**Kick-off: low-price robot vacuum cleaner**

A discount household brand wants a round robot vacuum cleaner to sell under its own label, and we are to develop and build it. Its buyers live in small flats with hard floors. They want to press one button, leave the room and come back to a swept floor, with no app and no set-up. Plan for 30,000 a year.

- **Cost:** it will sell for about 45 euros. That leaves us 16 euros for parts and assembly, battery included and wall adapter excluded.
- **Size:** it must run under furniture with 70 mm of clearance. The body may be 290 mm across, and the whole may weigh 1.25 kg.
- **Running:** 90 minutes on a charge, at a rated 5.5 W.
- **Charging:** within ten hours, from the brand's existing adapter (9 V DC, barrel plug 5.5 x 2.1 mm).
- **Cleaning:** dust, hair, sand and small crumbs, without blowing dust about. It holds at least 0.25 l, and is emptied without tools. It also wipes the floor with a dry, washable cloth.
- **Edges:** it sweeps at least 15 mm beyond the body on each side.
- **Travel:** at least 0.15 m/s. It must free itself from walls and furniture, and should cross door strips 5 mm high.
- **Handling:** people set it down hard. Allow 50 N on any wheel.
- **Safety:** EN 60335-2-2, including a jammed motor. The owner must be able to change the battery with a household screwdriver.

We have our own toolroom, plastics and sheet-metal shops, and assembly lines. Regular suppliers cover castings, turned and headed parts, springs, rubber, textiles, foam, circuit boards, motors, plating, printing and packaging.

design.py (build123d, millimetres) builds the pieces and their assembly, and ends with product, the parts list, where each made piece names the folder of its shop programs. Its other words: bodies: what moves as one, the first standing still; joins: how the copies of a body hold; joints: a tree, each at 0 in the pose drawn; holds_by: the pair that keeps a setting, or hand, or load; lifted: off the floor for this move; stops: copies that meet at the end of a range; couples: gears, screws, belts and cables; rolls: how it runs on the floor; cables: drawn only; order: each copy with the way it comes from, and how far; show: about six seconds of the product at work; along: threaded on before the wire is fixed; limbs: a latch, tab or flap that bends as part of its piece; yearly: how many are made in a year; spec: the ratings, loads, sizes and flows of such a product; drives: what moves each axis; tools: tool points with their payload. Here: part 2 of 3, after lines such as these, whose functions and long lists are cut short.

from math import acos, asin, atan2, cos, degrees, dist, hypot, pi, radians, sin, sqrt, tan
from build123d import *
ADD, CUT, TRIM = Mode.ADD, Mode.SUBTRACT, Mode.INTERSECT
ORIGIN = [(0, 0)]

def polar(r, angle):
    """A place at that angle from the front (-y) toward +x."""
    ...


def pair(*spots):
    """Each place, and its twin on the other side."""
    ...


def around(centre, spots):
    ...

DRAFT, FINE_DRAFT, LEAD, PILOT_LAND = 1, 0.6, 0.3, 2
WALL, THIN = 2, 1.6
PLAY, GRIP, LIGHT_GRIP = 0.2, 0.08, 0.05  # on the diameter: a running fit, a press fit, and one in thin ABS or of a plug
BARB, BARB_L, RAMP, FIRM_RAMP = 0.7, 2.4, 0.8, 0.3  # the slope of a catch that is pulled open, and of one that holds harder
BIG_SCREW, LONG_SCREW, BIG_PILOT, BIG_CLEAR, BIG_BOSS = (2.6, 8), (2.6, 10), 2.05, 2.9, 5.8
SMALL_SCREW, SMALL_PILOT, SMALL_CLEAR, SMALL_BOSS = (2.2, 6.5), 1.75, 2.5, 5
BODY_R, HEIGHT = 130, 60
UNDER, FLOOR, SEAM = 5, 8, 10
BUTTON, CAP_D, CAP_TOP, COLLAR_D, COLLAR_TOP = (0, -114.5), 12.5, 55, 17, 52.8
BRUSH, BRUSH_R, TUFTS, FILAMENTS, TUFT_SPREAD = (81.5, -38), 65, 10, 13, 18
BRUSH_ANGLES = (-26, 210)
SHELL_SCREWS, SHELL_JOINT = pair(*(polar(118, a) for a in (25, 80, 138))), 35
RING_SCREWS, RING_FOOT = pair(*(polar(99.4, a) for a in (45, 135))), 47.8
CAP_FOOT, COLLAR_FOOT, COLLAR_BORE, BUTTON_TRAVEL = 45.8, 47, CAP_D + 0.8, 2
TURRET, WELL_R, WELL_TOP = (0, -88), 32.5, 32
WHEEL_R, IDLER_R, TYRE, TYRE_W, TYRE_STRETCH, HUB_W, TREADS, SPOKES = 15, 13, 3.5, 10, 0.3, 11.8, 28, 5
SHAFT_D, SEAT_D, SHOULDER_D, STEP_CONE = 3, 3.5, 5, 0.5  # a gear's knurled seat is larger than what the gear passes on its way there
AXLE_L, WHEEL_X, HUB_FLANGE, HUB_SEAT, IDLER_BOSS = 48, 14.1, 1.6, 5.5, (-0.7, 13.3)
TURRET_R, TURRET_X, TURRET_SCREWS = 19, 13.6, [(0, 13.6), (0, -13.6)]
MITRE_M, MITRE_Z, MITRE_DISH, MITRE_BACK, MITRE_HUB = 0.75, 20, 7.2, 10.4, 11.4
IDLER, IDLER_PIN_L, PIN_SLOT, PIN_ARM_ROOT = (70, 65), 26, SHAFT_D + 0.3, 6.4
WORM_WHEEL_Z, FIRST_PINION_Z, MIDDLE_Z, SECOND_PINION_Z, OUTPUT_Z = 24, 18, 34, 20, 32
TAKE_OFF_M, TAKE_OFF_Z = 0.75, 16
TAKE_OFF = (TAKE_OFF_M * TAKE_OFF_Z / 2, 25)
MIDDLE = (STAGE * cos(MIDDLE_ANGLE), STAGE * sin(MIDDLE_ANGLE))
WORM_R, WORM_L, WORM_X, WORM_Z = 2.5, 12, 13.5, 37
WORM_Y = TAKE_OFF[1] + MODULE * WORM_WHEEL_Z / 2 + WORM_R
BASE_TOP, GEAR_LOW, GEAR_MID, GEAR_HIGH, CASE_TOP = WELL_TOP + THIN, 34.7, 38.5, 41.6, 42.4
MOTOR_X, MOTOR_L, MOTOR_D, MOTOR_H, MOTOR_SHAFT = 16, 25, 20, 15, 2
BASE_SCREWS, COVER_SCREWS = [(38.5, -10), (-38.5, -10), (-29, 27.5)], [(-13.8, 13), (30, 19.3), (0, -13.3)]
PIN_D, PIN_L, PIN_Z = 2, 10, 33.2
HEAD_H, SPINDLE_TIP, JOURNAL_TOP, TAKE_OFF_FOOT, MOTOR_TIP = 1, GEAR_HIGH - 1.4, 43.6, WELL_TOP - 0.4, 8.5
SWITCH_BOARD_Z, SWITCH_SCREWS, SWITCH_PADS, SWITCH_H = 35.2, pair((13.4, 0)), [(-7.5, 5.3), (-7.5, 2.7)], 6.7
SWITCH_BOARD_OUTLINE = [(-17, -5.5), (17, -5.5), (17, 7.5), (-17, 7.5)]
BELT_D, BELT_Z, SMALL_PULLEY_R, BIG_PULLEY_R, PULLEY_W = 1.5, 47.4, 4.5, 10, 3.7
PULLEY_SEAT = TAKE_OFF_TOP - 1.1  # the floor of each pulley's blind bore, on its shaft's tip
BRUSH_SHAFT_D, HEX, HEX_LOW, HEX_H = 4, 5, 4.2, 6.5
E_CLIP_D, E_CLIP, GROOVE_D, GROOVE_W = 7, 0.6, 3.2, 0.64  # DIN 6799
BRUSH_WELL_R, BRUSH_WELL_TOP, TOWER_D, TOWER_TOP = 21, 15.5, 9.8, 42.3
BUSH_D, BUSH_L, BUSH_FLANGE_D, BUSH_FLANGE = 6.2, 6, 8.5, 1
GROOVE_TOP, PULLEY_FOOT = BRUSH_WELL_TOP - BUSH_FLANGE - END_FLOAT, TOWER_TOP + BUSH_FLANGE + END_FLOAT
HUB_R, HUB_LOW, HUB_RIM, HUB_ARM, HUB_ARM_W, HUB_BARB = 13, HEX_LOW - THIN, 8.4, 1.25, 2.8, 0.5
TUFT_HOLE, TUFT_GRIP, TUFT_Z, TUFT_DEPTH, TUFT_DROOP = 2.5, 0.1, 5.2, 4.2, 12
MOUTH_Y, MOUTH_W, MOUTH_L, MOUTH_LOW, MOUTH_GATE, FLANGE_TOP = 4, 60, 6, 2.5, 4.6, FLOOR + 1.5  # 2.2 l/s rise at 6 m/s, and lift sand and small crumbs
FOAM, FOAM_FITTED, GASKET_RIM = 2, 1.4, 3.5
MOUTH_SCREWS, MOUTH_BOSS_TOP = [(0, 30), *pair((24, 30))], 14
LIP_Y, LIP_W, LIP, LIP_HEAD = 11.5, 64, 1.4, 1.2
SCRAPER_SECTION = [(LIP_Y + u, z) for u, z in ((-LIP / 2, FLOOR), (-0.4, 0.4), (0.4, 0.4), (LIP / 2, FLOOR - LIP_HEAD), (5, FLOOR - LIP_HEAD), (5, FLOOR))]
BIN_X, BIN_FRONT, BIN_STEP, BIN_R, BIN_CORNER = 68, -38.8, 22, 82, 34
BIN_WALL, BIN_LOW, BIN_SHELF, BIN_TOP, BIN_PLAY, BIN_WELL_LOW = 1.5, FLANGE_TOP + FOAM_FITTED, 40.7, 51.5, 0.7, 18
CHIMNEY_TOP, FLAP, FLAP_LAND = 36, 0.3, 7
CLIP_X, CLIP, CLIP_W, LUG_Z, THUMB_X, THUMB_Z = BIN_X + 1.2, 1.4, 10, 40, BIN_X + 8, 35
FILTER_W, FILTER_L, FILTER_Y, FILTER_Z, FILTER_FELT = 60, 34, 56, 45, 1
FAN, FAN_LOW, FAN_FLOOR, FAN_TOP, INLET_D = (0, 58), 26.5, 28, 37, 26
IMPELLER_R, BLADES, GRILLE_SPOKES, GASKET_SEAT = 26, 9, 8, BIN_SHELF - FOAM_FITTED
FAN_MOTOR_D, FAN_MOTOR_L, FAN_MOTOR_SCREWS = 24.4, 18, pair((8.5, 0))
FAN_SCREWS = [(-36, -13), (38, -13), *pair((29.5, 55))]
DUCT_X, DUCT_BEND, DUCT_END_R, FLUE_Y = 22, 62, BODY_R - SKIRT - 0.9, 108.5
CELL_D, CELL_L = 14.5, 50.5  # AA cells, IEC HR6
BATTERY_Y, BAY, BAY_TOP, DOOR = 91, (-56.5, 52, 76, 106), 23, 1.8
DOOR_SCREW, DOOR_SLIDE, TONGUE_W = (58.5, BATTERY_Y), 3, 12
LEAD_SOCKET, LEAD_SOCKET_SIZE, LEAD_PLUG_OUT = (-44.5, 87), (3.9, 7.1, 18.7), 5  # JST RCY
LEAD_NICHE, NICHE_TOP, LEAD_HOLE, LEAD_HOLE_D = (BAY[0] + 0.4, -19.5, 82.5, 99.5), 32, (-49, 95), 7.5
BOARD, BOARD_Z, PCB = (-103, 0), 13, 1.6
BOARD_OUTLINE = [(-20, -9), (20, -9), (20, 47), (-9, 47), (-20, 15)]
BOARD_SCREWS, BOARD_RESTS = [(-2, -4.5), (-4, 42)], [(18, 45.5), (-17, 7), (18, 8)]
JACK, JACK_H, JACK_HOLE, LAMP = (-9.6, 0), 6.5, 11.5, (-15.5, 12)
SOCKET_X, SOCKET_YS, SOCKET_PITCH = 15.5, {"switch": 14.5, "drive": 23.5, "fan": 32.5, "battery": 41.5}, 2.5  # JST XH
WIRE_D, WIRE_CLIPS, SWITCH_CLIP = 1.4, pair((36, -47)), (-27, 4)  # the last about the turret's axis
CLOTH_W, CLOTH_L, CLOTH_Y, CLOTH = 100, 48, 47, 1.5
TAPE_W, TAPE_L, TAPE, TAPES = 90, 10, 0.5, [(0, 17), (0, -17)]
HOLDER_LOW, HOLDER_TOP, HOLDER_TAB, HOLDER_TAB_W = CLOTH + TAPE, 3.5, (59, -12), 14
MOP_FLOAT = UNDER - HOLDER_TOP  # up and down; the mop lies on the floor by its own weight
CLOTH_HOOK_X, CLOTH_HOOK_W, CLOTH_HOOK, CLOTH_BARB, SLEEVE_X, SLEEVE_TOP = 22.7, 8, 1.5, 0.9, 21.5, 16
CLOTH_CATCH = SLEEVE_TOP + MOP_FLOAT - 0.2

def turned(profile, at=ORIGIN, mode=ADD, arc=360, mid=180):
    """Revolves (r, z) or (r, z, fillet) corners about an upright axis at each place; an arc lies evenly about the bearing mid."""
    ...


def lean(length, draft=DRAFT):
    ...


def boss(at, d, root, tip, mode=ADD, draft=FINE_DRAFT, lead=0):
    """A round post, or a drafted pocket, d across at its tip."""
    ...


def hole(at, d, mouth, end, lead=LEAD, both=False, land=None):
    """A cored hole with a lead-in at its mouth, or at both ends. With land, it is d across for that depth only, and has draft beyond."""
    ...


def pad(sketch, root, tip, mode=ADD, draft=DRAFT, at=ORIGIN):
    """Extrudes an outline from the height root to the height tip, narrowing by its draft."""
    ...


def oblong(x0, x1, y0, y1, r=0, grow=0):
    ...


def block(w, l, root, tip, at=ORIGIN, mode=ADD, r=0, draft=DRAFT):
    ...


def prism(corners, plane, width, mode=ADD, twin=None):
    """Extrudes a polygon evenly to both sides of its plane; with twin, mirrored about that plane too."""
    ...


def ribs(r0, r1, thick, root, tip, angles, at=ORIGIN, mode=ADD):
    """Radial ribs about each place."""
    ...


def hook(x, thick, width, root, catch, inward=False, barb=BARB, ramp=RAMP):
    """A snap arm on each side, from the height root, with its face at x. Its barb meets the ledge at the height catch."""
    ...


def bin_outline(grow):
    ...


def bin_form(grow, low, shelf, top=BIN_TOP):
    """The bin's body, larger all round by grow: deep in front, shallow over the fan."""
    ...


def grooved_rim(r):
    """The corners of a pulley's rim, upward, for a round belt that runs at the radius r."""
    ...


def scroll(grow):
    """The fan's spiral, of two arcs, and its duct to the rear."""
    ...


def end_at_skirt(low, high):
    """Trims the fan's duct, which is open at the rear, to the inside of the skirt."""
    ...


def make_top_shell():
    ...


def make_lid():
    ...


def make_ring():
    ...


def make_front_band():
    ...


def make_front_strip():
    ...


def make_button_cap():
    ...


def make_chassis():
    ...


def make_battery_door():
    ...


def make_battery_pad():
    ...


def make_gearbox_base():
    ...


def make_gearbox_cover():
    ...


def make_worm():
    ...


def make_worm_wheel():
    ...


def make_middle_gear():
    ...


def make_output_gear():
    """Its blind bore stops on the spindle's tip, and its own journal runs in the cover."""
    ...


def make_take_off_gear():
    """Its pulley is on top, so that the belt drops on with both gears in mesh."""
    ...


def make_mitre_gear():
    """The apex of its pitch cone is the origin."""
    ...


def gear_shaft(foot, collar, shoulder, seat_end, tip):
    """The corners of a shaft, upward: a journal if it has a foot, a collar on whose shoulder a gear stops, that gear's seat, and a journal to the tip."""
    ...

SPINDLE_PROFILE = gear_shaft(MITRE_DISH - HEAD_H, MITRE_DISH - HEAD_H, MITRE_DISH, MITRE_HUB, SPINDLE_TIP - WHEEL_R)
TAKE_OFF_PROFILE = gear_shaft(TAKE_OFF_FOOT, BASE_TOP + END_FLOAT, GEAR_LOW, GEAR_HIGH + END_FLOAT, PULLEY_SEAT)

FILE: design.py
AXLE_PROFILE = gear_shaft(-AXLE_L / 2, -MITRE_HUB, MITRE_DISH, MITRE_HUB, AXLE_L / 2)


def make_spindle():
    """Its origin is on the axle's axis."""
    with BuildPart() as shaft:
        turned(SPINDLE_PROFILE)
    return shaft.part


def make_take_off_shaft():
    with BuildPart() as shaft:
        turned(TAKE_OFF_PROFILE)
    return shaft.part


def make_axle():
    """Its thick middle and the mitre gear's hub locate it between the turret's walls."""
    with BuildPart() as axle:
        turned(AXLE_PROFILE)
    return axle.part


def turret_outline(grow=0):
    with BuildSketch(mode=Mode.PRIVATE) as outline:
        Circle(TURRET_R + grow)
        Rectangle(2 * (TURRET_X + grow), 3 * TURRET_R, mode=TRIM)
        fillet(outline.vertices(), 3 + grow)
    return outline.sketch


def axle_bore(mode=CUT, d=SHAFT_D + PLAY, length=AXLE_L):
    with Locations((0, 0, WHEEL_R)):
        Cylinder(d / 2, length, rotation=(0, 90, 0), mode=mode)


def make_turret_body():
    ceiling = WHEEL_R + MITRE_HUB + 0.1
    with BuildPart() as body:
        pad(turret_outline(), WHEEL_R, ceiling + 1.8)
        pad(turret_outline(-1.9), WHEEL_R, ceiling, CUT, FINE_DRAFT)
        turned([(6.15, ceiling + 1), (8, ceiling + 1), (7.9, WELL_TOP), (6.5, WELL_TOP), (6.2, WELL_TOP - LEAD)])  # thrust collar
        boss(ORIGIN, 6.6, ceiling + 1, WELL_TOP - 0.5)
        boss(TURRET_SCREWS, SMALL_BOSS, ceiling + 1, WHEEL_R - 0.6, lead=LEAD)
        block(1.4, 3, ceiling + 1, WHEEL_R + 1, [(0, side * (TURRET_R - 2.6)) for side in (1, -1)])
        hole(ORIGIN, SHAFT_D + PLAY, ceiling, WELL_TOP)
        hole(TURRET_SCREWS, SMALL_PILOT, WHEEL_R - 0.6, ceiling, land=PILOT_LAND)
        axle_bore()
    return body.part


def make_turret_cap():
    with BuildPart() as cap:
        for grow, mode in ((0, ADD), (-1.5, CUT)):
            with BuildPart(mode=Mode.PRIVATE) as drum:
                axle_bore(ADD, 2 * (10.1 + grow))
                block(2 * (TURRET_X - 0.1 + 1.2 * grow), 3 * TURRET_R, WHEEL_R, 0, mode=TRIM)
            if mode == ADD:
                pad(turret_outline(), WHEEL_R, WHEEL_R - 0.6 - THIN)
            add(drum.part, mode=mode)
        hole(TURRET_SCREWS, SMALL_BOSS + 0.2, WHEEL_R, WHEEL_R - 0.6, 0)
        hole(TURRET_SCREWS, SMALL_CLEAR, WHEEL_R - 0.6 - THIN, WHEEL_R)
        axle_bore()
    return cap.part


# Wheels

def wheel_hub(wheel_r, boss_low, boss_high):
    r, web = wheel_r - TYRE, 0.5 + THIN
    turned([(0, boss_low), (3, boss_low), (3.2, 0.5), (r + 1.2, 0.5), (r + 1.15, HUB_FLANGE), (r + 0.05, HUB_FLANGE), (r - 0.1, HUB_W - 0.7),
            (r - 0.4, HUB_W - 0.2), (r - 1.4, HUB_W - 0.2), (r - 1.6, web), (3.2, web), (3.05, boss_high), (0, boss_high)])
    ribs(2.6, r - 0.9, 1.2, web - 0.5, HUB_W - 2, [360 * k / SPOKES for k in range(SPOKES)])


def tyre(wheel_r):
    """Crowned, with grooves across; its bore is stretched over the hub."""
    bore, half = wheel_r - TYRE - TYRE_STRETCH, TYRE_W / 2
    with BuildPart() as ring:
        with BuildSketch(Plane.XZ):
            with BuildLine():
                Polyline((wheel_r - 1.3, -half), (bore, -half), (bore, half), (wheel_r - 1.3, half))
                ThreePointArc((wheel_r - 1.3, half), (wheel_r, 0), (wheel_r - 1.3, -half))
            make_face()
        revolve(axis=Axis.Z)
        with PolarLocations(wheel_r, TREADS, 180 / TREADS):
            Box(1.6, 1, TYRE_W, mode=CUT)
    return ring.part


def make_drive_hub():
    """Its blind bore stops on the axle's end."""
    with BuildPart() as hub:
        wheel_hub(WHEEL_R, 0, HUB_W)
        hole(ORIGIN, SHAFT_D - LIGHT_GRIP, 0, AXLE_L / 2 - WHEEL_X)
    return hub.part


def make_idler_hub():
    """Its boss stands out at both ends, and keeps flange and tyre off the pocket's walls."""
    with BuildPart() as hub:
        wheel_hub(IDLER_R, *IDLER_BOSS)
        hole(ORIGIN, SHAFT_D + PLAY, IDLER_BOSS[0], HUB_SEAT)
        boss(ORIGIN, SHAFT_D + PLAY + 0.04, IDLER_BOSS[1], HUB_SEAT, CUT)
    return hub.part


def make_drive_tyre():
    return tyre(WHEEL_R)


def make_idler_tyre():
    return tyre(IDLER_R)


# Side brushes

def make_brush_pulley():
    foot, low, high, rim = PULLEY_FOOT, BELT_Z - PULLEY_W / 2, BELT_Z + PULLEY_W / 2, BIG_PULLEY_R - 2.2
    with BuildPart() as pulley:
        turned([(0, foot), (3.5, foot), (3.6, low), *grooved_rim(BIG_PULLEY_R), (rim, high), (rim - 0.1, low + 1.4),
                (3.6, low + 1.4), (3.5, high), (0, high)])
        ribs(3, rim + 0.5, 1.1, low + 1, high - 0.4, (0, 90, 180, 270))
        hole(ORIGIN, BRUSH_SHAFT_D - GRIP, foot, PULLEY_SEAT)
    return pulley.part


def make_bush():
    """It is pressed into its tower up to its flange. Its origin is under the flange; the shank points down."""
    r, end = BUSH_D / 2, BUSH_FLANGE - BUSH_L
    with BuildPart() as bush:
        turned([(0, end), (r - 0.2, end), (r, end + 2 * LEAD), (r, 0), (BUSH_FLANGE_D / 2, 0), (BUSH_FLANGE_D / 2, BUSH_FLANGE), (0, BUSH_FLANGE)])
        hole(ORIGIN, BRUSH_SHAFT_D + PLAY, BUSH_FLANGE, end)
    return bush.part


def make_brush_shaft():
    """An E-clip in its groove bears on the lower bush, also when the brush is pushed on."""
    with BuildPart() as shaft:
        with BuildSketch(Plane.XY.offset(HEX_LOW)):
            RegularPolygon(HEX / 2, 6, major_radius=False)
        extrude(amount=HEX_H)
        turned([(0, HEX_LOW), (HEX / 2 - 0.1, HEX_LOW), (3, HEX_LOW + 0.6), (3, BELT_Z), (0, BELT_Z)], mode=TRIM)
        boss(ORIGIN, BRUSH_SHAFT_D, HEX_LOW + HEX_H, PULLEY_SEAT, draft=0, lead=LEAD)
        turned([(GROOVE_D / 2, GROOVE_TOP - GROOVE_W), (HEX, GROOVE_TOP - GROOVE_W), (HEX, GROOVE_TOP), (GROOVE_D / 2, GROOVE_TOP)], mode=CUT)
    return shaft.part


def tuft_place(k):
    """At the mouth of a tuft's hole, with x along the tuft."""
    return Rot(0, 0, 360 * k / TUFTS) * Pos(HUB_R, 0, TUFT_Z) * Rot(0, TUFT_DROOP, 0)


def brush_hub_blank():
    """Four flats of the hexagon drive it; on the other two, arms snap over the head and hold with about 15 N."""
    top, inside = HEX_LOW + HEX_H - 0.6, HUB_R - TUFT_DEPTH - 1.4
    with BuildPart() as hub:
        turned([(0, HUB_LOW), (HUB_R - 0.1, HUB_LOW, 0.9), (HUB_R + 0.05, HUB_RIM), (inside + 0.1, HUB_RIM), (inside, HEX_LOW), (4.9, HEX_LOW), (4.8, top), (0, top)])
        ribs(4, inside + 1, 1.2, HEX_LOW, HUB_RIM - 0.4, (60, 120, 240, 300))
        with BuildSketch(mode=Mode.PRIVATE) as socket:
            RegularPolygon(HEX / 2 + lean(top - HEX_LOW, FINE_DRAFT), 6, major_radius=False, rotation=30)
        pad(socket.sketch, top, HEX_LOW, CUT, FINE_DRAFT)
        block(HEX, HUB_ARM_W + 1.4, top, HEX_LOW, mode=CUT, draft=FINE_DRAFT)
        block(3.6, HUB_ARM_W + 3, top, HEX_LOW, pair((HEX / 2 + 1.1, 0)), CUT, draft=FINE_DRAFT)  # room round the arms
        hook(HEX / 2 + 0.05, HUB_ARM, HUB_ARM_W, HEX_LOW, HEX_LOW + HEX_H, inward=True, barb=HUB_BARB, ramp=FIRM_RAMP)
        block(0.9, HUB_ARM_W - 0.8, HUB_LOW, HEX_LOW, pair((HEX / 2 - 0.4, 0)), CUT, draft=0)
    return hub.part


def make_brush_hub():
    with BuildPart() as hub:
        add(brush_hub_blank())
        with Locations(*[tuft_place(k) for k in range(TUFTS)]):
            Cylinder(TUFT_HOLE / 2, 2 * TUFT_DEPTH, rotation=(0, 90, 0), mode=CUT)
    return hub.part


def make_tuft():
    """Straight when free, and bent up 6 mm by the floor."""
    length, droop = BRUSH_R - HUB_R, radians(TUFT_DROOP)
    lift = (length * sin(droop) - TUFT_Z + 0.6) / cos(droop)
    with BuildPart() as tuft:
        Cylinder((TUFT_HOLE + TUFT_GRIP) / 2, TUFT_DEPTH, rotation=(0, -90, 0), align=(Align.CENTER, Align.CENTER, Align.MIN))
        for k in range(FILAMENTS):
            step, row = k - FILAMENTS // 2, (0, 1, -1)[k % 3]
            a = radians(TUFT_SPREAD * step / (FILAMENTS - 1))
            for u in (0, 0.5, 1):
                spot = (u * length * cos(a) - 0.2, 0.165 * step + u * length * sin(a), (0.5 - 0.45 * u) * row + lift * u**2 * (3 - u) / 2)
                with BuildSketch(Plane(origin=spot, x_dir=(0, 1, 0), z_dir=(1, 0, 0))):
                    Circle(0.22 + 0.3 * u)
            loft()
    return tuft.part


def make_belt():
    span = dist(BRUSH, around(TURRET, [TAKE_OFF])[0])
    a = acos((SMALL_PULLEY_R - BIG_PULLEY_R) / span)
    small, big = ([(x + r * cos(a), side * r * sin(a)) for side in (1, -1)] for x, r in ((0, SMALL_PULLEY_R), (span, BIG_PULLEY_R)))
    with BuildPart() as belt:
        with BuildLine() as path:
            Line(small[0], big[0])
            ThreePointArc(big[0], (span + BIG_PULLEY_R, 0), big[1])
            Line(big[1], small[1])
            ThreePointArc(small[1], (-SMALL_PULLEY_R, 0), small[0])
        with BuildSketch(Plane(origin=path.wire() @ 0, z_dir=path.wire() % 0)):
            Circle(BELT_D / 2)
        sweep()
    return belt.part


# Air path

def make_mouth():
    with BuildPart() as mouth:
        pad(oblong(-MOUTH_W / 2 - 6, MOUTH_W / 2 + 6, MOUTH_Y - MOUTH_L / 2 - 5, MOUTH_SCREWS[0][1] + 6, 4), FLOOR, FLANGE_TOP)
        block(MOUTH_W + 3.2, MOUTH_L + 3.2, FLOOR, MOUTH_LOW, [(0, MOUTH_Y)], r=3.6)
        boss(MOUTH_SCREWS, BIG_BOSS + 3.3, FLANGE_TOP, MOUTH_BOSS_TOP + 1.5)
        boss(MOUTH_SCREWS, BIG_BOSS + 0.3, FLOOR, MOUTH_BOSS_TOP, CUT)
        hole(MOUTH_SCREWS, BIG_CLEAR, MOUTH_BOSS_TOP + 1.5, MOUTH_BOSS_TOP)
        block(MOUTH_W + 0.2, MOUTH_L + 0.2, MOUTH_LOW, FLANGE_TOP, [(0, MOUTH_Y)], CUT, 2)
        block(MOUTH_W - 4, MOUTH_L, MOUTH_LOW, MOUTH_GATE, [(0, MOUTH_Y - MOUTH_L / 2)], CUT, draft=10)  # the front wall is open for crumbs
    return mouth.part


def make_scraper():
    with BuildPart() as lip:
        prism(SCRAPER_SECTION, Plane.YZ, LIP_W)
    return lip.part


def make_mouth_gasket():
    with BuildPart() as gasket:
        pad(chimney(GASKET_RIM), 0, FOAM, draft=0)
        pad(chimney(), 0, FOAM, CUT, 0)
    return gasket.part


def make_fan_gasket():
    with BuildPart() as gasket:
        turned([(INLET_D / 2 + 0.5, 0), (INLET_D / 2 + 5.5, 0), (INLET_D / 2 + 5.5, FOAM), (INLET_D / 2 + 0.5, FOAM)])
    return gasket.part


def chimney(grow=0):
    return oblong(-MOUTH_W / 2, MOUTH_W / 2, MOUTH_Y - MOUTH_L / 2, MOUTH_Y + MOUTH_L / 2 + FLAP_LAND, 2 + grow, grow)


def make_bin():
    shelf = BIN_SHELF + BIN_WALL
    with BuildPart() as box:
        add(bin_form(0, BIN_LOW, BIN_SHELF))
        block(3, CLIP_W + 2, BIN_TOP, LUG_Z, pair((BIN_X - 0.3, 0)))
        add(bin_form(-BIN_WALL, BIN_LOW + BIN_WALL, shelf), mode=CUT)
        pad(chimney(BIN_WALL), BIN_LOW + BIN_WALL, CHIMNEY_TOP)
        block(MOUTH_W, MOUTH_L + 0.4, BIN_LOW, CHIMNEY_TOP, [(0, MOUTH_Y + 0.2)], CUT, 2)  # the riser
        land = MOUTH_Y + MOUTH_L / 2
        pad(oblong(-MOUTH_W / 2, MOUTH_W / 2, land + BIN_WALL, land + FLAP_LAND, 2), BIN_LOW, CHIMNEY_TOP - BIN_WALL, CUT)  # cores out the flap's land
        block(FILTER_W, FILTER_L, shelf, FILTER_Z, [(0, FILTER_Y)], r=6)
        block(FILTER_W - 2.4, FILTER_L - 2.4, FILTER_Z, shelf, [(0, FILTER_Y)], CUT, 4.8)
        hole([FAN], INLET_D, shelf, BIN_SHELF, 0)
    return box.part


def make_bin_cover():
    top = BIN_TOP + BIN_WALL
    with BuildPart() as cover:
        pad(bin_outline(0), top, BIN_TOP)
        pad(bin_outline(-BIN_WALL - 0.2), BIN_TOP, BIN_TOP - 3)
        pad(bin_outline(-BIN_WALL - 1.55), BIN_TOP - 3, BIN_TOP, CUT)
        block(4, 2 * CLIP_W, top, BIN_TOP, pair((CLIP_X + CLIP - 2, 0)), draft=0)
        # Each clip ends in a flared tab: a thumb that pushes up under it swings the barb off its lug
        outer, knee, slope, catch = CLIP_X + CLIP, LUG_Z - 1.9, lean(BIN_TOP - LUG_Z, FINE_DRAFT), LUG_Z + 0.05
        nose = catch - BARB * FIRM_RAMP
        with BuildPart(mode=Mode.PRIVATE) as clips:
            prism([(CLIP_X + slope, BIN_TOP), (outer, BIN_TOP), (outer + slope, knee + 1), (THUMB_X, THUMB_Z + CLIP), (THUMB_X, THUMB_Z), (THUMB_X - 0.5, THUMB_Z),
                   (CLIP_X + 0.4, knee), (CLIP_X - BARB, nose - LEAD), (CLIP_X - BARB, nose), (CLIP_X, catch)], Plane.XZ, CLIP_W + 1, twin=Plane.YZ)
            block(2 * THUMB_X + 2, CLIP_W, BIN_TOP, THUMB_Z - 1, mode=TRIM, draft=FINE_DRAFT)
        add(clips.part)
        block(CLIP - slope, 2 * CLIP_W, BIN_TOP, BIN_TOP - 3, pair(((CLIP_X + slope + outer) / 2, 0)), draft=FINE_DRAFT)  # a yoke stiffens its root
        block(CLIP, CLIP_W + 0.4, top, BIN_TOP, pair((CLIP_X + slope - CLIP / 2, 0)), CUT, draft=0)
        block(1.5, FILTER_L - 14, BIN_TOP, FILTER_Z + BIN_WALL + 0.7 * FILTER_FELT, pair((FILTER_W / 2 - 1, FILTER_Y)))  # press the filter down
    return cover.part


def make_flap():
    """Soft sheet, 40 Shore A: 25 Pa of suction bends it open."""
    with BuildPart() as flap:
        pad(chimney(0.8), 0, FLAP, draft=0)
    return flap.part


def make_filter_frame():
    with BuildPart() as frame:
        block(FILTER_W + 3, FILTER_L + 3, FILTER_Z - WALL, FILTER_Z + BIN_WALL, r=7.5)
        block(FILTER_W + 0.4, FILTER_L + 0.4, FILTER_Z - WALL, FILTER_Z, mode=CUT, r=6.2)
        block(FILTER_W / 3 - 3.5, FILTER_L - 5, FILTER_Z + BIN_WALL, FILTER_Z - 0.1, [(k * (FILTER_W / 3 - 1.5), 0) for k in (-1, 0, 1)], CUT, 3)
    return frame.part


def make_filter():
    with BuildPart() as felt:
        block(FILTER_W + 2, FILTER_L + 2, 0, FILTER_FELT, r=7, draft=0)
    return felt.part


def make_fan_housing():
    with BuildPart() as housing:
        with BuildSketch(mode=Mode.PRIVATE) as plate:
            add(scroll(THIN + 0.7))
            for x, y in FAN_SCREWS:
                SlotCenterPoint((x - 4 * x / abs(x), y), (x, y), 9)
        pad(plate.sketch, FAN_LOW, FAN_FLOOR, draft=0)
        for outline in scroll(THIN + 0.1):
            pad(outline, FAN_FLOOR, FAN_TOP)
        for outline in scroll(0):
            pad(outline, FAN_TOP, FAN_FLOOR, CUT)
        end_at_skirt(FAN_LOW, FAN_TOP)
        pad(oblong(1 - DUCT_X, DUCT_X - 1, FLUE_Y - FAN[1], BODY_R, 2), FAN_FLOOR, FAN_LOW, CUT)  # the air spreads down over the whole grille
        hole(ORIGIN, 6.6, FAN_LOW, FAN_FLOOR)
        hole(FAN_MOTOR_SCREWS, 2.3, FAN_FLOOR, FAN_LOW, 0)
        hole(FAN_SCREWS, BIG_CLEAR, FAN_FLOOR, FAN_LOW)
    return housing.part


def make_fan_cover():
    top = FAN_TOP + BIN_WALL
    with BuildPart() as cover:
        with BuildSketch(mode=Mode.PRIVATE) as plate:
            add(scroll(THIN))
            for x, y in FAN_SCREWS:
                SlotCenterPoint((x - 4 * x / abs(x), y), (x, y), 9)
        pad(plate.sketch, FAN_TOP, top, draft=0)
        end_at_skirt(FAN_TOP, top)
        turned([(INLET_D / 2 + 0.2, top), (INLET_D / 2 + 6.2, top), (INLET_D / 2 + 6.1, GASKET_SEAT), (INLET_D / 2 + 0.3, GASKET_SEAT)])
        boss(FAN_SCREWS, 8.2, FAN_TOP, FAN_FLOOR, lead=LEAD)
        boss(FAN_SCREWS, 5.4, top, FAN_FLOOR + THIN, CUT)
        hole(FAN_SCREWS, BIG_CLEAR, FAN_FLOOR + THIN, FAN_FLOOR)
        with BuildSketch(Plane.XY.offset(FAN_TOP)):
            Circle(INLET_D / 2)
            Circle(8.4, mode=CUT)
            Circle(7.2)
            Circle(2.5, mode=CUT)
            with PolarLocations(INLET_D / 4 + 0.5, GRILLE_SPOKES):
                Rectangle(INLET_D / 2 + 1, 1.2, rotation=12, mode=CUT)
        extrude(amount=BIN_WALL, mode=CUT)
    return cover.part


def make_impeller():
    low, high, raised = FAN_FLOOR + 0.7, FAN_TOP - 0.7, FAN_FLOOR + 2.2
    with BuildSketch() as curve:
        SlotArc(Edge.make_three_point_arc(polar(13.8, 90), polar(19, 74), polar(IMPELLER_R - 1, 50)), 1.4)
    with BuildPart() as blade:
        pad(curve.sketch, low + 0.5, high)
    with BuildPart() as impeller:
        turned([(0, raised), (10.8, raised), (12.3, low), (IMPELLER_R, low), (IMPELLER_R - 0.05, low + 1.2), (12.8, low + 1.2), (11.3, raised + 1.2),
                (2.4, raised + 1.2), (2.3, high), (0, high)])
        with PolarLocations(0, BLADES):
            add(blade.part)
        hole(ORIGIN, MOTOR_SHAFT - GRIP, raised, FAN_LOW + MOTOR_TIP)  # its floor stops on the shaft's tip
    return impeller.part


def make_cloth_holder():
    """Its two arms slide in the chassis' guides; their barbs keep it when the robot is lifted, and let go when a tab is pulled."""
    x, y = HOLDER_TAB
    with BuildPart() as holder:
        with BuildSketch(Plane.XY.offset(HOLDER_LOW)):
            RectangleRounded(CLOTH_W, CLOTH_L, 5)
            with Locations((0, y)):
                RectangleRounded(2 * x, HOLDER_TAB_W, 4)
        extrude(amount=HOLDER_TOP - HOLDER_LOW)
        block(TAPE_W + 0.6, TAPE_L + 0.6, HOLDER_LOW, HOLDER_LOW + TAPE, TAPES, CUT, 0.5)
        hook(CLOTH_HOOK_X, CLOTH_HOOK, CLOTH_HOOK_W, HOLDER_TOP, CLOTH_CATCH, barb=CLOTH_BARB)
        block(WALL, CLOTH_HOOK_W - 0.4, HOLDER_LOW, HOLDER_TOP, pair((CLOTH_HOOK_X + WALL / 2, 0)), CUT, draft=0)
    return holder.part


def make_cloth():
    with BuildPart() as cloth:
        block(CLOTH_W + 2, CLOTH_L + 2, 0, CLOTH, r=6, draft=0)
    return cloth.part


# Boards

def make_main_board():
    with BuildPart() as board:
        with BuildSketch():
            Polygon(*BOARD_OUTLINE, align=None)
        extrude(amount=PCB)
        hole(BOARD_SCREWS, SMALL_CLEAR, 0, PCB, 0)
        with BuildSketch():  # slots for the legs of the DC-005 socket
            with Locations(*[Location((JACK[0] + x, JACK[1] + y, 0), turn) for x, y, turn in ((0, 0, 90), (-6, 0, 90), (-3, -4.7, 0))]):
                SlotOverall(3, 1)
        extrude(amount=PCB, mode=CUT)
    return board.part


def make_switch_board():
    with BuildPart() as board:
        with BuildSketch():
            Polygon(*SWITCH_BOARD_OUTLINE, align=None)
        extrude(amount=PCB)
        hole(SWITCH_SCREWS, SMALL_CLEAR, 0, PCB, 0)
    return board.part


# Bought parts

def screw(d, length, head_d, head_h, point):
    with BuildPart() as part:
        turned([(0, -length), (d / 2 - point / 2, -length), (d / 2, point - length), (d / 2, 0), (head_d / 2, 0), (head_d / 2, 0.55 * head_h),
                (head_d / 3, head_h), (0, head_h)])
        ribs(-0.45 * d, 0.45 * d, 0.22 * d, head_h, 0.4 * head_h, (0, 90), mode=CUT)
    return part.part


def make_big_screw():
    return screw(*BIG_SCREW, 4.9, 2.16, 2.08)


def make_long_screw():
    return screw(*LONG_SCREW, 4.9, 2.16, 2.08)


def make_small_screw():
    return screw(*SMALL_SCREW, 4.2, 1.83, 1.76)


def make_motor_screw():
    return screw(2, 4, 4, 1.6, 0.25)


def make_door_screw():
    with BuildPart() as part:
        turned([(0, -9.5), (0.3, -9.5), (1.45, -7.2), (1.45, -1.4), (2.75, -0.1), (2.75, 0), (0, 0)])
        ribs(-1.3, 1.3, 0.6, 0, -1, (0, 90), mode=CUT)
    return part.part


def dowel(d, length):
    with BuildPart() as pin:
        Cylinder(d / 2, length, align=(Align.CENTER, Align.CENTER, Align.MIN))
        chamfer(pin.edges().filter_by(GeomType.CIRCLE), d / 10)
    return pin.part


def make_e_clip():
    with BuildPart() as clip:
        with BuildSketch():
            Circle(E_CLIP_D / 2)
            Circle(GROOVE_D / 2, mode=CUT)
            add(oblong(0, E_CLIP_D, -1.35, 1.35), mode=CUT)
        extrude(amount=E_CLIP)
    return clip.part


def make_gear_pin():
    return dowel(PIN_D, PIN_L)


def make_idler_pin():
    return dowel(SHAFT_D, IDLER_PIN_L)


def make_drive_motor():
    with BuildPart() as motor:
        with BuildSketch():
            Circle(MOTOR_D / 2)
            Rectangle(MOTOR_D, MOTOR_H, mode=TRIM)
        extrude(amount=-MOTOR_L)
        boss(ORIGIN, 6, 0, 1.6, draft=0)
        boss(ORIGIN, 6, -MOTOR_L, -MOTOR_L - 2, draft=0)
        block(0.4, 2, -MOTOR_L, -MOTOR_L - 3, pair((6, 0)), draft=0)
        hole(ORIGIN, MOTOR_SHAFT + 0.05, 1.6, -MOTOR_L, 0)
    return motor.part


def rotor(back):
    """The end that takes worm or impeller has a straight knurl"""
    with BuildPart() as shaft:
        boss(ORIGIN, MOTOR_SHAFT, 0.1 - back, MOTOR_TIP, draft=0, lead=0.2)
    return shaft.part


def make_drive_rotor():
    return rotor(MOTOR_L)


def make_fan_motor():
    with BuildPart() as motor:
        boss(ORIGIN, FAN_MOTOR_D, 0, -FAN_MOTOR_L, draft=0, lead=0.5)
        boss(ORIGIN, 6.4, 0, 1.5, draft=0, lead=0.2)
        block(4, 0.4, 3.5 - FAN_MOTOR_L, 1.5 - FAN_MOTOR_L, [(-FAN_MOTOR_D / 2 - 0.5, y) for y in (2, -2)], draft=0)
        hole(ORIGIN, MOTOR_SHAFT + 0.05, 1.5, 2 - FAN_MOTOR_L, 0)
        hole(FAN_MOTOR_SCREWS, 2, 0, -3.5, 0)
    return motor.part


def make_fan_rotor():
    return rotor(FAN_MOTOR_L - 2)


def make_battery():
    with BuildPart() as pack:
        with BuildSketch(Plane.YZ):
            SlotOverall(2 * CELL_D + 0.2, CELL_D + 0.2)
        extrude(amount=CELL_L + 0.5, both=True)
        fillet(pack.faces().filter_by(Axis.X).edges(), 1)
    return pack.part


def make_lead_socket():
    w, l, h = LEAD_SOCKET_SIZE
    with BuildPart() as socket:
        block(w, l, 0, h, draft=0)
        block(2.6, 5.2, 0, 8.2, mode=CUT, draft=0)
    return socket.part


def make_lead_plug():
    with BuildPart() as plug:
        block(2.6 + LIGHT_GRIP, 5.2 + LIGHT_GRIP, -LEAD_PLUG_OUT, 8.2, draft=0)
    return plug.part


def make_tape():
    with BuildPart() as tape:
        block(TAPE_W, TAPE_L, 0, 2 * TAPE, draft=0)
    return tape.part


def make_switch():
    with BuildPart() as switch:
        block(8.5, 8.5, 0, SWITCH_H, draft=0)
        block(4.1, 4.1, SWITCH_H, 1.5, mode=CUT, draft=0)
    return switch.part

def make_switch_plunger():
    shoulder = COLLAR_FOOT - SWITCH_BOARD_Z - PCB
    with BuildPart() as plunger:
        block(4, 4, 1.5 + BUTTON_TRAVEL, shoulder, draft=0)
        block(3, 2, shoulder, shoulder + 3, draft=0)
    return plunger.part


def make_jack():
    """For a 5.5 x 2.1 barrel plug; its origin is at the centre pin's leg."""
    with BuildPart() as jack:
        pad(oblong(-13.7, -10.2, -4.5, 4.5), 0, 11, draft=0)
        pad(oblong(-10.2, 0.7, -4.4, 4.4), 0, JACK_H, draft=0)
        with BuildSketch(Plane(origin=(-10.2, 0, JACK_H), z_dir=(1, 0, 0))):
            Circle(4)
        extrude(amount=10.9)
        with BuildSketch(Plane(origin=(-13.7, 0, JACK_H), z_dir=(1, 0, 0))):
            Circle(3.15)
            Circle(1, mode=CUT)
        extrude(amount=9.5, mode=CUT)
    return jack.part


def make_socket():
    with BuildPart() as socket:
        block(5.75, 7.4, 0, 7, draft=0)
        block(4.2, 5.8, 7, 2, mode=CUT, draft=0)
        block(2, 3.2, 7, 3, [(2.5, 0)], CUT, draft=0)
    return socket.part


def make_plug():
    with BuildPart() as plug:
        block(4.2 + LIGHT_GRIP, 5.8 + LIGHT_GRIP, 2, 9.8, draft=0)
        block(1.2, 3, 3.2, 9.8, [(2.3, 0)], draft=0)
    return plug.part


# Assembly

def at(spot, z=0, turn=0):
    return Location((*spot, z), turn)


def bearing_of(a, b):
    return degrees(atan2(b[1] - a[1], b[0] - a[0]))


def meshed(driver, driver_teeth, driver_turn, follower, teeth):
    """The turn at which a gear meshes with its driver."""
    line = bearing_of(driver, follower)
    return line + 180 + 180 / teeth - (driver_turn - line) * driver_teeth / teeth


def along_x(x, y, z, way=1):
    return Location(Plane(origin=(x, y, z), x_dir=(0, 0, 1), z_dir=(way, 0, 0)))


def from_below(spot, z):
    return Location((*spot, z), (180, 0, 0))


TAKE_OFFS, MIDDLE_AT = around(TURRET, pair(TAKE_OFF)), around(TURRET, [MIDDLE])[0]
MIDDLE_TURN = meshed(TAKE_OFF, FIRST_PINION_Z, 0, MIDDLE, MIDDLE_Z)
OUTPUT_TURN = meshed(MIDDLE, SECOND_PINION_Z, MIDDLE_TURN, (0, 0), OUTPUT_Z)
MOTOR_Y, BOARD_TOP, SWITCH_Z = TURRET[1] + WORM_Y, BOARD_Z + PCB, SWITCH_BOARD_Z + PCB
SOCKETS = {name: (BOARD[0] + SOCKET_X, BOARD[1] + y) for name, y in SOCKET_YS.items()}
BATTERY_Z, TYRE_AT, IDLER_MIDDLE = UNDER + DOOR + CELL_D / 2 + 0.1, HUB_FLANGE + TYRE_W / 2, sum(IDLER_BOSS) / 2
LEAD_Z = NICHE_TOP - LEAD_SOCKET_SIZE[1] / 2

if __name__ == "__main__":
    big_screw, small_screw, motor_screw, tuft = make_big_screw(), make_small_screw(), make_motor_screw(), make_tuft()
    mitre_gear, take_off_gear, take_off_shaft, belt = make_mitre_gear(), make_take_off_gear(), make_take_off_shaft(), make_belt()
    drive_hub, drive_tyre, idler_hub, idler_tyre, idler_pin = make_drive_hub(), make_drive_tyre(), make_idler_hub(), make_idler_tyre(), make_idler_pin()
    brush_shaft, brush_pulley, brush_hub, socket, plug = make_brush_shaft(), make_brush_pulley(), make_brush_hub(), make_socket(), make_plug()
    bush, long_screw, tape, e_clip = make_bush(), make_long_screw(), make_tape(), make_e_clip()
    bushes = [place for spot in pair(BRUSH) for place in (at(spot, TOWER_TOP), from_below(spot, BRUSH_WELL_TOP))]
    brushes = [at(spot, turn=turn) for spot, turn in zip(pair(BRUSH), BRUSH_ANGLES)]
    wheels = [along_x(side * WHEEL_X, TURRET[1], WHEEL_R, side) for side in (1, -1)]
    idlers = [along_x(side * (IDLER[0] - IDLER_MIDDLE), IDLER[1], IDLER_R, side) for side in (1, -1)]
    motor = Location(Plane(origin=(MOTOR_X, MOTOR_Y, WORM_Z), x_dir=(0, -1, 0), z_dir=(-1, 0, 0)))
    connector = Location(Plane(origin=(*LEAD_SOCKET, LEAD_Z), x_dir=(0, 1, 0), z_dir=(1, 0, 0)))
    assembly = Compound(children=[
        Location() * make_chassis(),  # Chassis-1
        Location() * make_top_shell(),  # Top shell-1
        Location() * make_lid(),  # Lid-1
        Location() * make_ring(),  # Ring-1
        Location() * make_front_band(),  # Front band-1
        Location() * make_front_strip(),  # Front strip-1
        at(BUTTON) * make_button_cap(),  # Button cap-1
        at(TURRET) * make_gearbox_base(),  # Gearbox base-1
        at(TURRET) * make_gearbox_cover(),  # Gearbox cover-1
        motor * make_drive_motor(),  # Drive motor-1
        motor * make_drive_rotor(),  # Drive rotor-1
        motor * Pos(0, 0, MOTOR_X - WORM_X) * make_worm(),  # Worm-1
        at(TAKE_OFFS[0]) * make_worm_wheel(),  # Worm wheel-1
        at(MIDDLE_AT, turn=MIDDLE_TURN) * make_middle_gear(),  # Middle gear-1
        at(MIDDLE_AT, PIN_Z) * make_gear_pin(),  # Gear pin-1
        at(TURRET, turn=OUTPUT_TURN) * make_output_gear(),  # Output gear-1
        *[at(spot) * take_off_shaft for spot in TAKE_OFFS],  # Take-off shaft
        at(TAKE_OFFS[0]) * take_off_gear,  # Take-off gear-1
        at(TAKE_OFFS[1], turn=180 / TAKE_OFF_Z) * take_off_gear,  # Take-off gear-2
        at(TURRET, WHEEL_R) * make_spindle(),  # Spindle-1
        at(TURRET, WHEEL_R) * mitre_gear,  # Mitre gear-1
        along_x(*TURRET, WHEEL_R) * Rot(0, 0, 180 / MITRE_Z) * mitre_gear,  # Mitre gear-2
        at(TURRET) * make_turret_body(),  # Turret body-1
        at(TURRET) * make_turret_cap(),  # Turret cap-1
        along_x(*TURRET, WHEEL_R) * make_axle(),  # Axle-1
        *[place * drive_hub for place in wheels],  # Drive hub
        *[place * Pos(0, 0, TYRE_AT) * drive_tyre for place in wheels],  # Drive tyre
        *[place * idler_hub for place in idlers],  # Idler hub
        *[place * Pos(0, 0, TYRE_AT) * idler_tyre for place in idlers],  # Idler tyre
        *[place * Pos(0, 0, IDLER_MIDDLE - IDLER_PIN_L / 2) * idler_pin for place in idlers],  # Idler pin
        *[place * bush for place in bushes],  # Bush
        *[place * Rot(0, 0, 30) * brush_shaft for place in brushes],  # Brush shaft
        *[at(spot, GROOVE_TOP - E_CLIP) * e_clip for spot in pair(BRUSH)],  # E-clip
        *[place * brush_pulley for place in brushes],  # Brush pulley
        *[place * brush_hub for place in brushes],  # Brush hub
        *[place * tuft_place(k) * tuft for place in brushes for k in range(TUFTS)],  # Tuft
        *[at(small, BELT_Z, bearing_of(small, big)) * belt for small, big in zip(TAKE_OFFS, pair(BRUSH))],  # Belt
        Location() * make_mouth(),  # Mouth-1
        Location() * make_scraper(),  # Scraper-1
        Pos(0, 0, BIN_LOW - FOAM) * make_mouth_gasket(),  # Mouth gasket-1
        Location() * make_bin(),  # Bin-1
        Location() * make_bin_cover(),  # Bin cover-1
        Pos(0, 0, CHIMNEY_TOP) * make_flap(),  # Flap-1
        Pos(0, FILTER_Y) * make_filter_frame(),  # Filter frame-1
        Pos(0, FILTER_Y, FILTER_Z + BIN_WALL) * make_filter(),  # Filter-1
        at(FAN) * make_fan_housing(),  # Fan housing-1
        at(FAN) * make_fan_cover(),  # Fan cover-1
        at(FAN, GASKET_SEAT) * make_fan_gasket(),  # Fan gasket-1
        at(FAN) * make_impeller(),  # Impeller-1
        at(FAN, FAN_LOW) * make_fan_motor(),  # Fan motor-1
        at(FAN, FAN_LOW) * make_fan_rotor(),  # Fan rotor-1
        Pos(0, BATTERY_Y, BATTERY_Z) * make_battery(),  # Battery-1
        connector * make_lead_socket(),  # Battery socket-1
        connector * make_lead_plug(),  # Battery plug-1
        Pos(0, BATTERY_Y, BAY_TOP - FOAM) * make_battery_pad(),  # Battery pad-1
        Location() * make_battery_door(),  # Battery door-1
        Pos(0, CLOTH_Y) * make_cloth_holder(),  # Cloth holder-1
        *[at(spot, CLOTH) * tape for spot in around((0, CLOTH_Y), TAPES)],  # Cloth fastener
        Pos(0, CLOTH_Y) * make_cloth(),  # Cloth-1
        at(BOARD, BOARD_Z) * make_main_board(),  # Main board-1
        at(around(BOARD, [JACK])[0], BOARD_TOP) * make_jack(),  # Charging jack-1
        *[at(spot, BOARD_TOP) * socket for spot in SOCKETS.values()],  # Socket
        *[at(spot, BOARD_TOP) * plug for spot in SOCKETS.values()],  # Plug
        at(BUTTON, SWITCH_BOARD_Z) * make_switch_board(),  # Switch board-1
        at(BUTTON, SWITCH_Z) * make_switch(),  # Switch-1
        at(BUTTON, SWITCH_Z) * make_switch_plunger(),  # Switch plunger-1
        *[from_below(spot, SHELL_JOINT - THIN) * big_screw for spot in SHELL_SCREWS],  # Shell screw
        *[at(spot, BASE_TOP) * big_screw for spot in around(TURRET, BASE_SCREWS)],  # Gearbox screw
        *[at(spot, MOUTH_BOSS_TOP + 1.5) * big_screw for spot in MOUTH_SCREWS],  # Mouth screw
        *[at(spot, FAN_FLOOR + THIN) * long_screw for spot in around(FAN, FAN_SCREWS)],  # Fan screw
        *[from_below(spot, RING_FOOT - THIN) * small_screw for spot in RING_SCREWS],  # Ring screw
        *[at(spot, CASE_TOP + THIN) * small_screw for spot in around(TURRET, COVER_SCREWS)],  # Cover screw
        *[from_below(spot, WHEEL_R - 0.6 - THIN) * small_screw for spot in around(TURRET, TURRET_SCREWS)],  # Turret screw
        *[at(spot, BOARD_TOP) * small_screw for spot in around(BOARD, BOARD_SCREWS)],  # Board screw
        *[at(spot, SWITCH_Z) * small_screw for spot in around(BUTTON, SWITCH_SCREWS)],  # Switch screw
        *[at(spot, FAN_FLOOR) * motor_screw for spot in around(FAN, FAN_MOTOR_SCREWS)],  # Motor screw
        from_below(DOOR_SCREW, UNDER) * make_door_screw(),  # Door screw-1
    ])


def made(folder, material, finish, **more):
    return {"folder": folder, "material": material, "finish": finish, **more}


def bought(name, material, finish, grams, **more):
    return {"bought": name, "material": material, "finish": finish, "grams": grams, **more}


def copies(name, count, first=1):
    return [f"{name}-{k}" for k in range(first, first + count)]


def put(names, way=None, travel=70, **more):
    return {"put": [names] if isinstance(names, str) else names, **({"from": way, "travel": travel} if way else {}), **more}


def group(name, *steps):
    return {"group": name, "steps": list(steps)}


def hinge(name, moves, spot, axis, on="frame", **more):
    return {"name": name, "type": "hinge", "on": on, "moves": moves, "at": list(spot), "axis": axis, **more}


def lead_pair(starts, leaving, way, socket):
    """A red and a black wire from two terminals, side by side along the way and down into their plug."""
    x, y = SOCKETS[socket]
    wires = []
    for side, start, colour in zip((1, -1), starts, ("red", "black")):
        end = Vector(x, y + side * SOCKET_PITCH / 2, BOARD_TOP + 9.8)
        spots = [Vector(start), *map(Vector, way), end]
        through = [["frame", list(start), leaving]]
        for before, spot, after in zip(spots, spots[1:], spots[2:]):
            heading = ((spot - before).normalized() + (after - spot).normalized()).normalized()
            across = Vector(heading.Y, -heading.X, 0).normalized() * (side * (WIRE_D + 0.1) / 2)
            through.append(["frame", list(spot + across), list(heading)])
        wires.append({"d": WIRE_D, "finish": f"{colour} plastic", "through": [*through, ["frame", list(end), DOWN]]})
    return wires


UP, DOWN, LEFT, RIGHT, FRONT = [0, 0, 1], [0, 0, -1], [1, 0, 0], [-1, 0, 0], [0, -1, 0]
BLACK, WHITE, RED, GREY, NATURAL = "#17161a plastic", "#ececf2 plastic", "#e5261f plastic", "#aeb3c2 plastic", "#f1efe6 plastic"
ACETAL, WIRE_STEEL = "acetal (POM)", "cold-heading steel C10C"
DRIVE_MOTOR = "brushed DC motor 130, 4.8 V 2.2 W, 8000 rpm at 1.5 mNm, knurled shaft"
FAN_MOTOR = "brushed DC motor 320, 4.8 V 3.4 W, 10000 rpm at 1.5 mNm, knurled shaft"
SWITCH = "latching push switch 8.5 x 8.5, 30 V 0.1 A, with return spring"
MOTOR_RPM, FAN_RPM, MOTOR_NM, STALL_NM, EFFICIENCY = 8000, 10000, 0.0015, 0.005, 0.46
BRUSH_NM = 0.0005  # of the drive motor's torque goes into the belts' bearings and the brushes
SIDES = (("left", 1), ("right", 2))
TAB_END, CLIP_Y, (GRIP_X, GRIP_Y) = MOTOR_X + MOTOR_L + 3, WIRE_CLIPS[0][1], around(TURRET, [SWITCH_CLIP])[0]


def battery_lead():
    """The pack's own pair lies in a loop at the end of the bay, so that the pack comes right out before it is unplugged."""
    x, y = LEAD_SOCKET
    end = -CELL_L - 0.5
    wires = []
    for side, colour in ((1, "red"), (-1, "black")):
        lane = end - 2.7 - side * (WIRE_D + 0.1) / 2
        loop = [([lane, y + 12, 18.5], [0, 0.7, -0.7]), ([lane, y + 12, 11], [0, -0.7, -0.7]), ([lane, y + 5, 9.5], FRONT), ([lane, y, 14.5], UP), ([lane, y, 20.5], UP)]
        wires.append({"d": WIRE_D, "finish": f"{colour} plastic", "through": [
            ["frame", [end, y + 4.5 - side, 19.5], [-0.6, 0.8, 0]], *[["frame", spot, way] for spot, way in loop],
            ["frame", [x - LEAD_PLUG_OUT, y, LEAD_Z + side * SOCKET_PITCH / 2], LEFT]]})
    return wires


def tuft_steps(n):
    turn = BRUSH_ANGLES[n - 1]
    return [put(f"Tuft-{(n - 1) * TUFTS + k + 1}", list(Plane(Rot(0, 0, turn) * tuft_place(k)).x_dir), 10) for k in range(TUFTS)]


product = {
    "name": "Round robot vacuum cleaner",
    "yearly": 30000,
    "pieces": {
        "Chassis": made("chassis", "ABS", BLACK),
        "Top shell": made("top_shell", "ABS", BLACK),
        "Lid": made("lid", "ABS", RED),
        "Ring": made("ring", "ABS", WHITE),
        "Front band": made("front_band", "ABS", WHITE),
        "Front strip": made("front_strip", "ABS", RED),
        "Button cap": made("button_cap", "ABS", "#8f8886 chrome"),
        "Gearbox base": made("gearbox_base", ACETAL, BLACK),
        "Gearbox cover": made("gearbox_cover", ACETAL, BLACK),
        "Worm": made("worm", ACETAL, NATURAL),
        "Worm wheel": made("worm_wheel", "PA6", NATURAL),
        "Middle gear": made("middle_gear", ACETAL, NATURAL),
        "Output gear": made("output_gear", "PA6", NATURAL),
        "Take-off gear": made("take_off_gear", ACETAL, NATURAL),
        "Mitre gear": made("mitre_gear", ACETAL, NATURAL),
        "Take-off shaft": made("take_off_shaft", WIRE_STEEL, "nickel"),
        "Spindle": made("spindle", WIRE_STEEL, "nickel"),
        "Axle": made("axle", WIRE_STEEL, "nickel"),
        "Brush shaft": made("brush_shaft", WIRE_STEEL, "nickel"),
        "Turret body": made("turret_body", "PA6", BLACK),
        "Turret cap": made("turret_cap", "PA6", BLACK),
        "Drive hub": made("drive_hub", "ABS", BLACK),
        "Idler hub": made("idler_hub", "ABS", BLACK),
        "Drive tyre": made("drive_tyre", "TPE", "black rubber"),
        "Idler tyre": made("idler_tyre", "TPE", "black rubber"),
        "Brush pulley": made("brush_pulley", ACETAL, BLACK),
        "Bush": made("bush", ACETAL, NATURAL),
        "Brush hub": made("brush_hub", "PP", BLACK),
        "Mouth": made("mouth", "PP", GREY),
        "Scraper": made("scraper", "TPE", "grey rubber"),
        "Mouth gasket": made("mouth_gasket", "foam", "black foam"),  # all foam is soft polyurethane, 4 kPa when squeezed by a third
        "Fan gasket": made("fan_gasket", "foam", "black foam"),
        "Battery pad": made("battery_pad", "foam", "black foam"),
        "Bin": made("bin", "ABS", GREY),
        "Bin cover": made("bin_cover", "ABS", GREY),
        "Flap": made("flap", "rubber NR", "grey rubber"),
        "Filter frame": made("filter_frame", "ABS", GREY),
        "Filter": made("filter", "felt", "white felt"),
        "Fan housing": made("fan_housing", "ABS", BLACK),
        "Fan cover": made("fan_cover", "ABS", BLACK),
        "Impeller": made("impeller", "PA6", BLACK),
        "Battery door": made("battery_door", "ABS", BLACK),
        "Cloth holder": made("cloth_holder", "ABS", GREY),
        "Cloth": made("cloth", "felt", "light grey felt"),  # lofty nonwoven microfibre
        "Main board": made("main_board", "FR4", "green plastic"),
        "Switch board": made("switch_board", "FR4", "green plastic"),
        "Drive motor": bought(DRIVE_MOTOR, "steel", "zinc steel", 17.2),
        "Drive rotor": bought(DRIVE_MOTOR, "steel", "steel", 0.8),
        "Fan motor": bought(FAN_MOTOR, "steel", "zinc steel", 31,
                            threads=[{"male": False, "d": 2, "pitch": 0.4, "from": [x, y, 0], "to": [x, y, -3.5]} for x, y in FAN_MOTOR_SCREWS]),
        "Fan rotor": bought(FAN_MOTOR, "steel", "steel", 0.6),
        "Battery": bought("NiMH battery pack 4.8 V 2100 mAh, four AA cells, sleeved, with PTC fuse and leads", "PVC", "blue plastic", 120),
        "Battery socket": bought("JST RCY two-pin receptacle SYR-02T, 3 A", "PA6", "red plastic", 0.5),
        "Battery plug": bought("JST RCY two-pin plug SYP-02T-1, 3 A", "PA6", "red plastic", 0.3),
        "Tuft": bought("tuft of nylon brush filament 0.2 x 55", "PA6", BLACK, 0.2, flexible=True),
        "Belt": bought("round polyurethane belt 1.5 x 197", "TPU", "#dcdcd4 rubber", 0.4),  # stretched to 205: 1.6 N a strand
        "Cloth fastener": bought(f"low-profile hook-and-loop tape {TAPE_L} x {TAPE_W}, hooks self-adhesive, loops to sew on", "fabric", "white fabric", 0.3),
        "Switch": bought(SWITCH, "PA6", "dark grey plastic", 0.7),
        "Switch plunger": bought(SWITCH, "acetal (POM)", WHITE, 0.2),
        "Charging jack": bought("DC barrel socket DC-005 5.5 x 2.1 with break contact, 30 V 2 A", "PBT-GF30", BLACK, 1.5),
        "Socket": bought("JST XH two-pin header B2B-XH-A, 3 A", "PA6", NATURAL, 0.3),
        "Plug": bought("JST XH two-pin plug XHP-2, 3 A", "PA6", NATURAL, 0.3),
        "E-clip": {"bought": f"DIN6799 {GROOVE_D}"},
        "Gear pin": {"bought": f"ISO2338 {PIN_D}x{PIN_L}"},
        "Idler pin": {"bought": f"ISO2338 {SHAFT_D}x{IDLER_PIN_L}"},
        **{f"{name} screw": {"bought": "TAPPING %gx%g" % BIG_SCREW} for name in ("Shell", "Gearbox", "Mouth")},
        "Fan screw": {"bought": "TAPPING %gx%g" % LONG_SCREW},
        **{f"{name} screw": {"bought": "TAPPING %gx%g" % SMALL_SCREW} for name in ("Ring", "Cover", "Turret", "Board", "Switch")},
        "Motor screw": {"bought": "ISO7045 M2x4"},  # with a locking patch
        "Door screw": bought("countersunk tapping screw ISO 7050 ST2.9 x 9.5", "steel", "zinc steel", 0.4,
                             threads=[{"male": True, "d": 2.9, "pitch": -1.1, "from": [0, 0, -1.4], "to": [0, 0, -9.5]}]),
    },
    "bodies": {
        "frame": ["Chassis-1"],
        "turret": ["Turret body-1", "Turret cap-1", *copies("Turret screw", 2)],
        "axle": ["Axle-1", "Mitre gear-2", *copies("Drive hub", 2), *copies("Drive tyre", 2)],
        "spindle": ["Spindle-1", "Mitre gear-1", "Output gear-1"],
        "middle gear": ["Middle gear-1"],
        "left take-off": ["Take-off shaft-1", "Worm wheel-1", "Take-off gear-1"],
        "right take-off": ["Take-off shaft-2", "Take-off gear-2"],
        "rotor": ["Drive rotor-1", "Worm-1"],
        **{f"{side} brush": [f"Brush shaft-{n}", f"E-clip-{n}", f"Brush pulley-{n}", f"Brush hub-{n}", *copies("Tuft", TUFTS, (n - 1) * TUFTS + 1)]
           for side, n in SIDES},
        **{f"{side} idler": [f"Idler hub-{n}", f"Idler tyre-{n}"] for side, n in SIDES},
        "fan": ["Fan rotor-1", "Impeller-1"],
        "button": ["Switch plunger-1", "Button cap-1"],
        "flap": ["Flap-1"],
        "mop": ["Cloth holder-1", *copies("Cloth fastener", 2), "Cloth-1"],
    },
    "joins": [
        ["Lid-1", "Top shell-1", "snap"], ["Front band-1", "Top shell-1", "snap"], ["Front strip-1", "Front band-1", "glue"],
        ["Button cap-1", "Switch plunger-1", "press"], ["Worm-1", "Drive rotor-1", "press"], ["Impeller-1", "Fan rotor-1", "press"],
        ["Worm wheel-1", "Take-off shaft-1", "press"], ["Output gear-1", "Spindle-1", "press"], ["Mitre gear-1", "Spindle-1", "press"],
        ["Mitre gear-2", "Axle-1", "press"],
        *[[f"{a}-{n}", f"{b}-{n}", "press"] for n in (1, 2)  # the tyres are stretched on
          for a, b in (("Take-off gear", "Take-off shaft"), ("Drive tyre", "Drive hub"), ("Idler tyre", "Idler hub"),
                       ("Brush pulley", "Brush shaft"))],
        *[[f"{name}-{n}", f"Brush shaft-{n}", "snap"] for name in ("Brush hub", "E-clip") for n in (1, 2)],
        *[[hub, "Axle-1", "press"] for hub in copies("Drive hub", 2)],
        *[[pin, "Chassis-1", "snap"] for pin in copies("Idler pin", 2)],
        *[[bush, "Chassis-1", "press"] for bush in copies("Bush", 4)],
        *[[name, f"Brush hub-{k // TUFTS + 1}", "press"] for k, name in enumerate(copies("Tuft", 2 * TUFTS))],  # each on a wire staple
        ["Bin cover-1", "Bin-1", "snap"], ["Filter-1", "Filter frame-1", "glue"],
        ["Flap-1", "Bin-1", "glue"],  # along its rear edge only
        ["Fan gasket-1", "Fan cover-1", "glue"], ["Mouth gasket-1", "Bin-1", "glue"], ["Battery pad-1", "Chassis-1", "glue"],
        ["Battery socket-1", "Chassis-1", "snap"], ["Battery plug-1", "Battery socket-1", "press"],
        *[[tape, name, how] for tape in copies("Cloth fastener", 2) for name, how in (("Cloth holder-1", "glue"), ("Cloth-1", "sew"))],
        ["Switch-1", "Switch board-1", "solder"], ["Charging jack-1", "Main board-1", "solder"],
        *[[name, "Main board-1", "solder"] for name in copies("Socket", len(SOCKETS))],
        *[[a, b, "press"] for a, b in zip(copies("Plug", len(SOCKETS)), copies("Socket", len(SOCKETS)))],  # held by their contacts and a lock bump
    ],
    "joints": [
        # A differential. The motor turns the spindle, and the turret is free on it. While the floor holds the turret straight, the spindle turns
        # inside it and rolls the wheels; past 1.6 N of drag the wheels stand, and the spindle carries the turret round.
        hinge("spindle", "spindle", (*TURRET, WELL_TOP + 1), UP),
        hinge("swivel", "turret", (*TURRET, WELL_TOP - 2), UP, on="spindle"),
        hinge("drive axle", "axle", (*TURRET, WHEEL_R), LEFT, on="turret"),
        hinge("middle gear", "middle gear", (*MIDDLE_AT, GEAR_MID), UP),
        *[hinge(f"{side} take-off", f"{side} take-off", (*TAKE_OFFS[n - 1], CASE_TOP), UP) for side, n in SIDES],
        hinge("rotor", "rotor", (MOTOR_X, MOTOR_Y, WORM_Z), RIGHT),
        *[hinge(f"{side} brush", f"{side} brush", (*pair(BRUSH)[n - 1], BRUSH_WELL_TOP), UP) for side, n in SIDES],
        *[hinge(f"{side} idler", f"{side} idler", (*pair(IDLER)[n - 1], IDLER_R), LEFT) for side, n in SIDES],
        hinge("fan", "fan", (*FAN, FAN_LOW), UP),
        {"name": "button", "type": "slide", "on": "frame", "moves": "button", "at": [*BUTTON, CAP_FOOT], "axis": DOWN, "range": [0, BUTTON_TRAVEL],
         "holds_by": ["Switch plunger-1", "Switch-1"]},  # it latches a little short of the end
        {"name": "mop", "type": "slide", "on": "frame", "moves": "mop", "at": [0, CLOTH_Y, SLEEVE_TOP], "axis": UP, "range": [-MOP_FLOAT, MOP_FLOAT],
         "holds_by": "load", "lifted": True},
        # The sheet curls up from its bonded edge
        hinge("flap", "flap", (0, MOUTH_Y + MOUTH_L / 2 + FLAP_LAND + 0.8, CHIMNEY_TOP), RIGHT, range=[0, 45], flexes="Flap-1", holds_by="load"),
    ],
    "stops": [
        {"joint": "button", "at": 0, "between": ["Button cap-1", "Top shell-1"]},
        {"joint": "button", "at": BUTTON_TRAVEL, "between": ["Switch plunger-1", "Switch-1"]},
        {"joint": "mop", "at": -MOP_FLOAT, "between": ["left mop arm", "Chassis-1"]},
        {"joint": "mop", "at": MOP_FLOAT, "between": ["Cloth holder-1", "Chassis-1"]},
        {"joint": "flap", "at": 0, "between": ["Flap-1", "Bin-1"]},
    ],
    # The mop's two arms give way as it is pushed on or pulled off
    "limbs": [{"name": f"{side} mop arm", "of": "Cloth holder-1", "at": [way * (CLOTH_HOOK_X - CLOTH_HOOK / 2), 0, UNDER], "axis": [0, -way, 0], "range": [0, 3],
               "box": [[way * CLOTH_HOOK_X - 3, -CLOTH_HOOK_W, UNDER], [way * CLOTH_HOOK_X + 3, CLOTH_HOOK_W, BAY_TOP]]} for side, way in (("left", 1), ("right", -1))],
    "couples": [
        {"follows": "drive axle", "drive": "swivel", "ratio": 1, "between": ["Mitre gear-2", "Mitre gear-1"]},
        {"follows": "middle gear", "drive": "spindle", "ratio": -OUTPUT_Z / SECOND_PINION_Z, "between": ["Middle gear-1", "Output gear-1"]},
        {"follows": "left take-off", "drive": "middle gear", "ratio": -MIDDLE_Z / FIRST_PINION_Z, "between": ["Worm wheel-1", "Middle gear-1"]},
        {"follows": "rotor", "drive": "left take-off", "ratio": -WORM_WHEEL_Z, "between": ["Worm-1", "Worm wheel-1"]},
        {"follows": "right take-off", "drive": "left take-off", "ratio": -1, "between": ["Take-off gear-2", "Take-off gear-1"]},
        *[{"follows": f"{side} brush", "drive": f"{side} take-off", "between": [f"Brush pulley-{n}", f"Take-off gear-{n}"], "belt": f"Belt-{n}"}
          for side, n in SIDES],
    ],
    "rolls": {"along": FRONT, "wheels": [["drive axle", *copies("Drive tyre", 2)], *[[f"{side} idler", f"Idler tyre-{n}"] for side, n in SIDES]],
              "driven_by": "drive axle"},
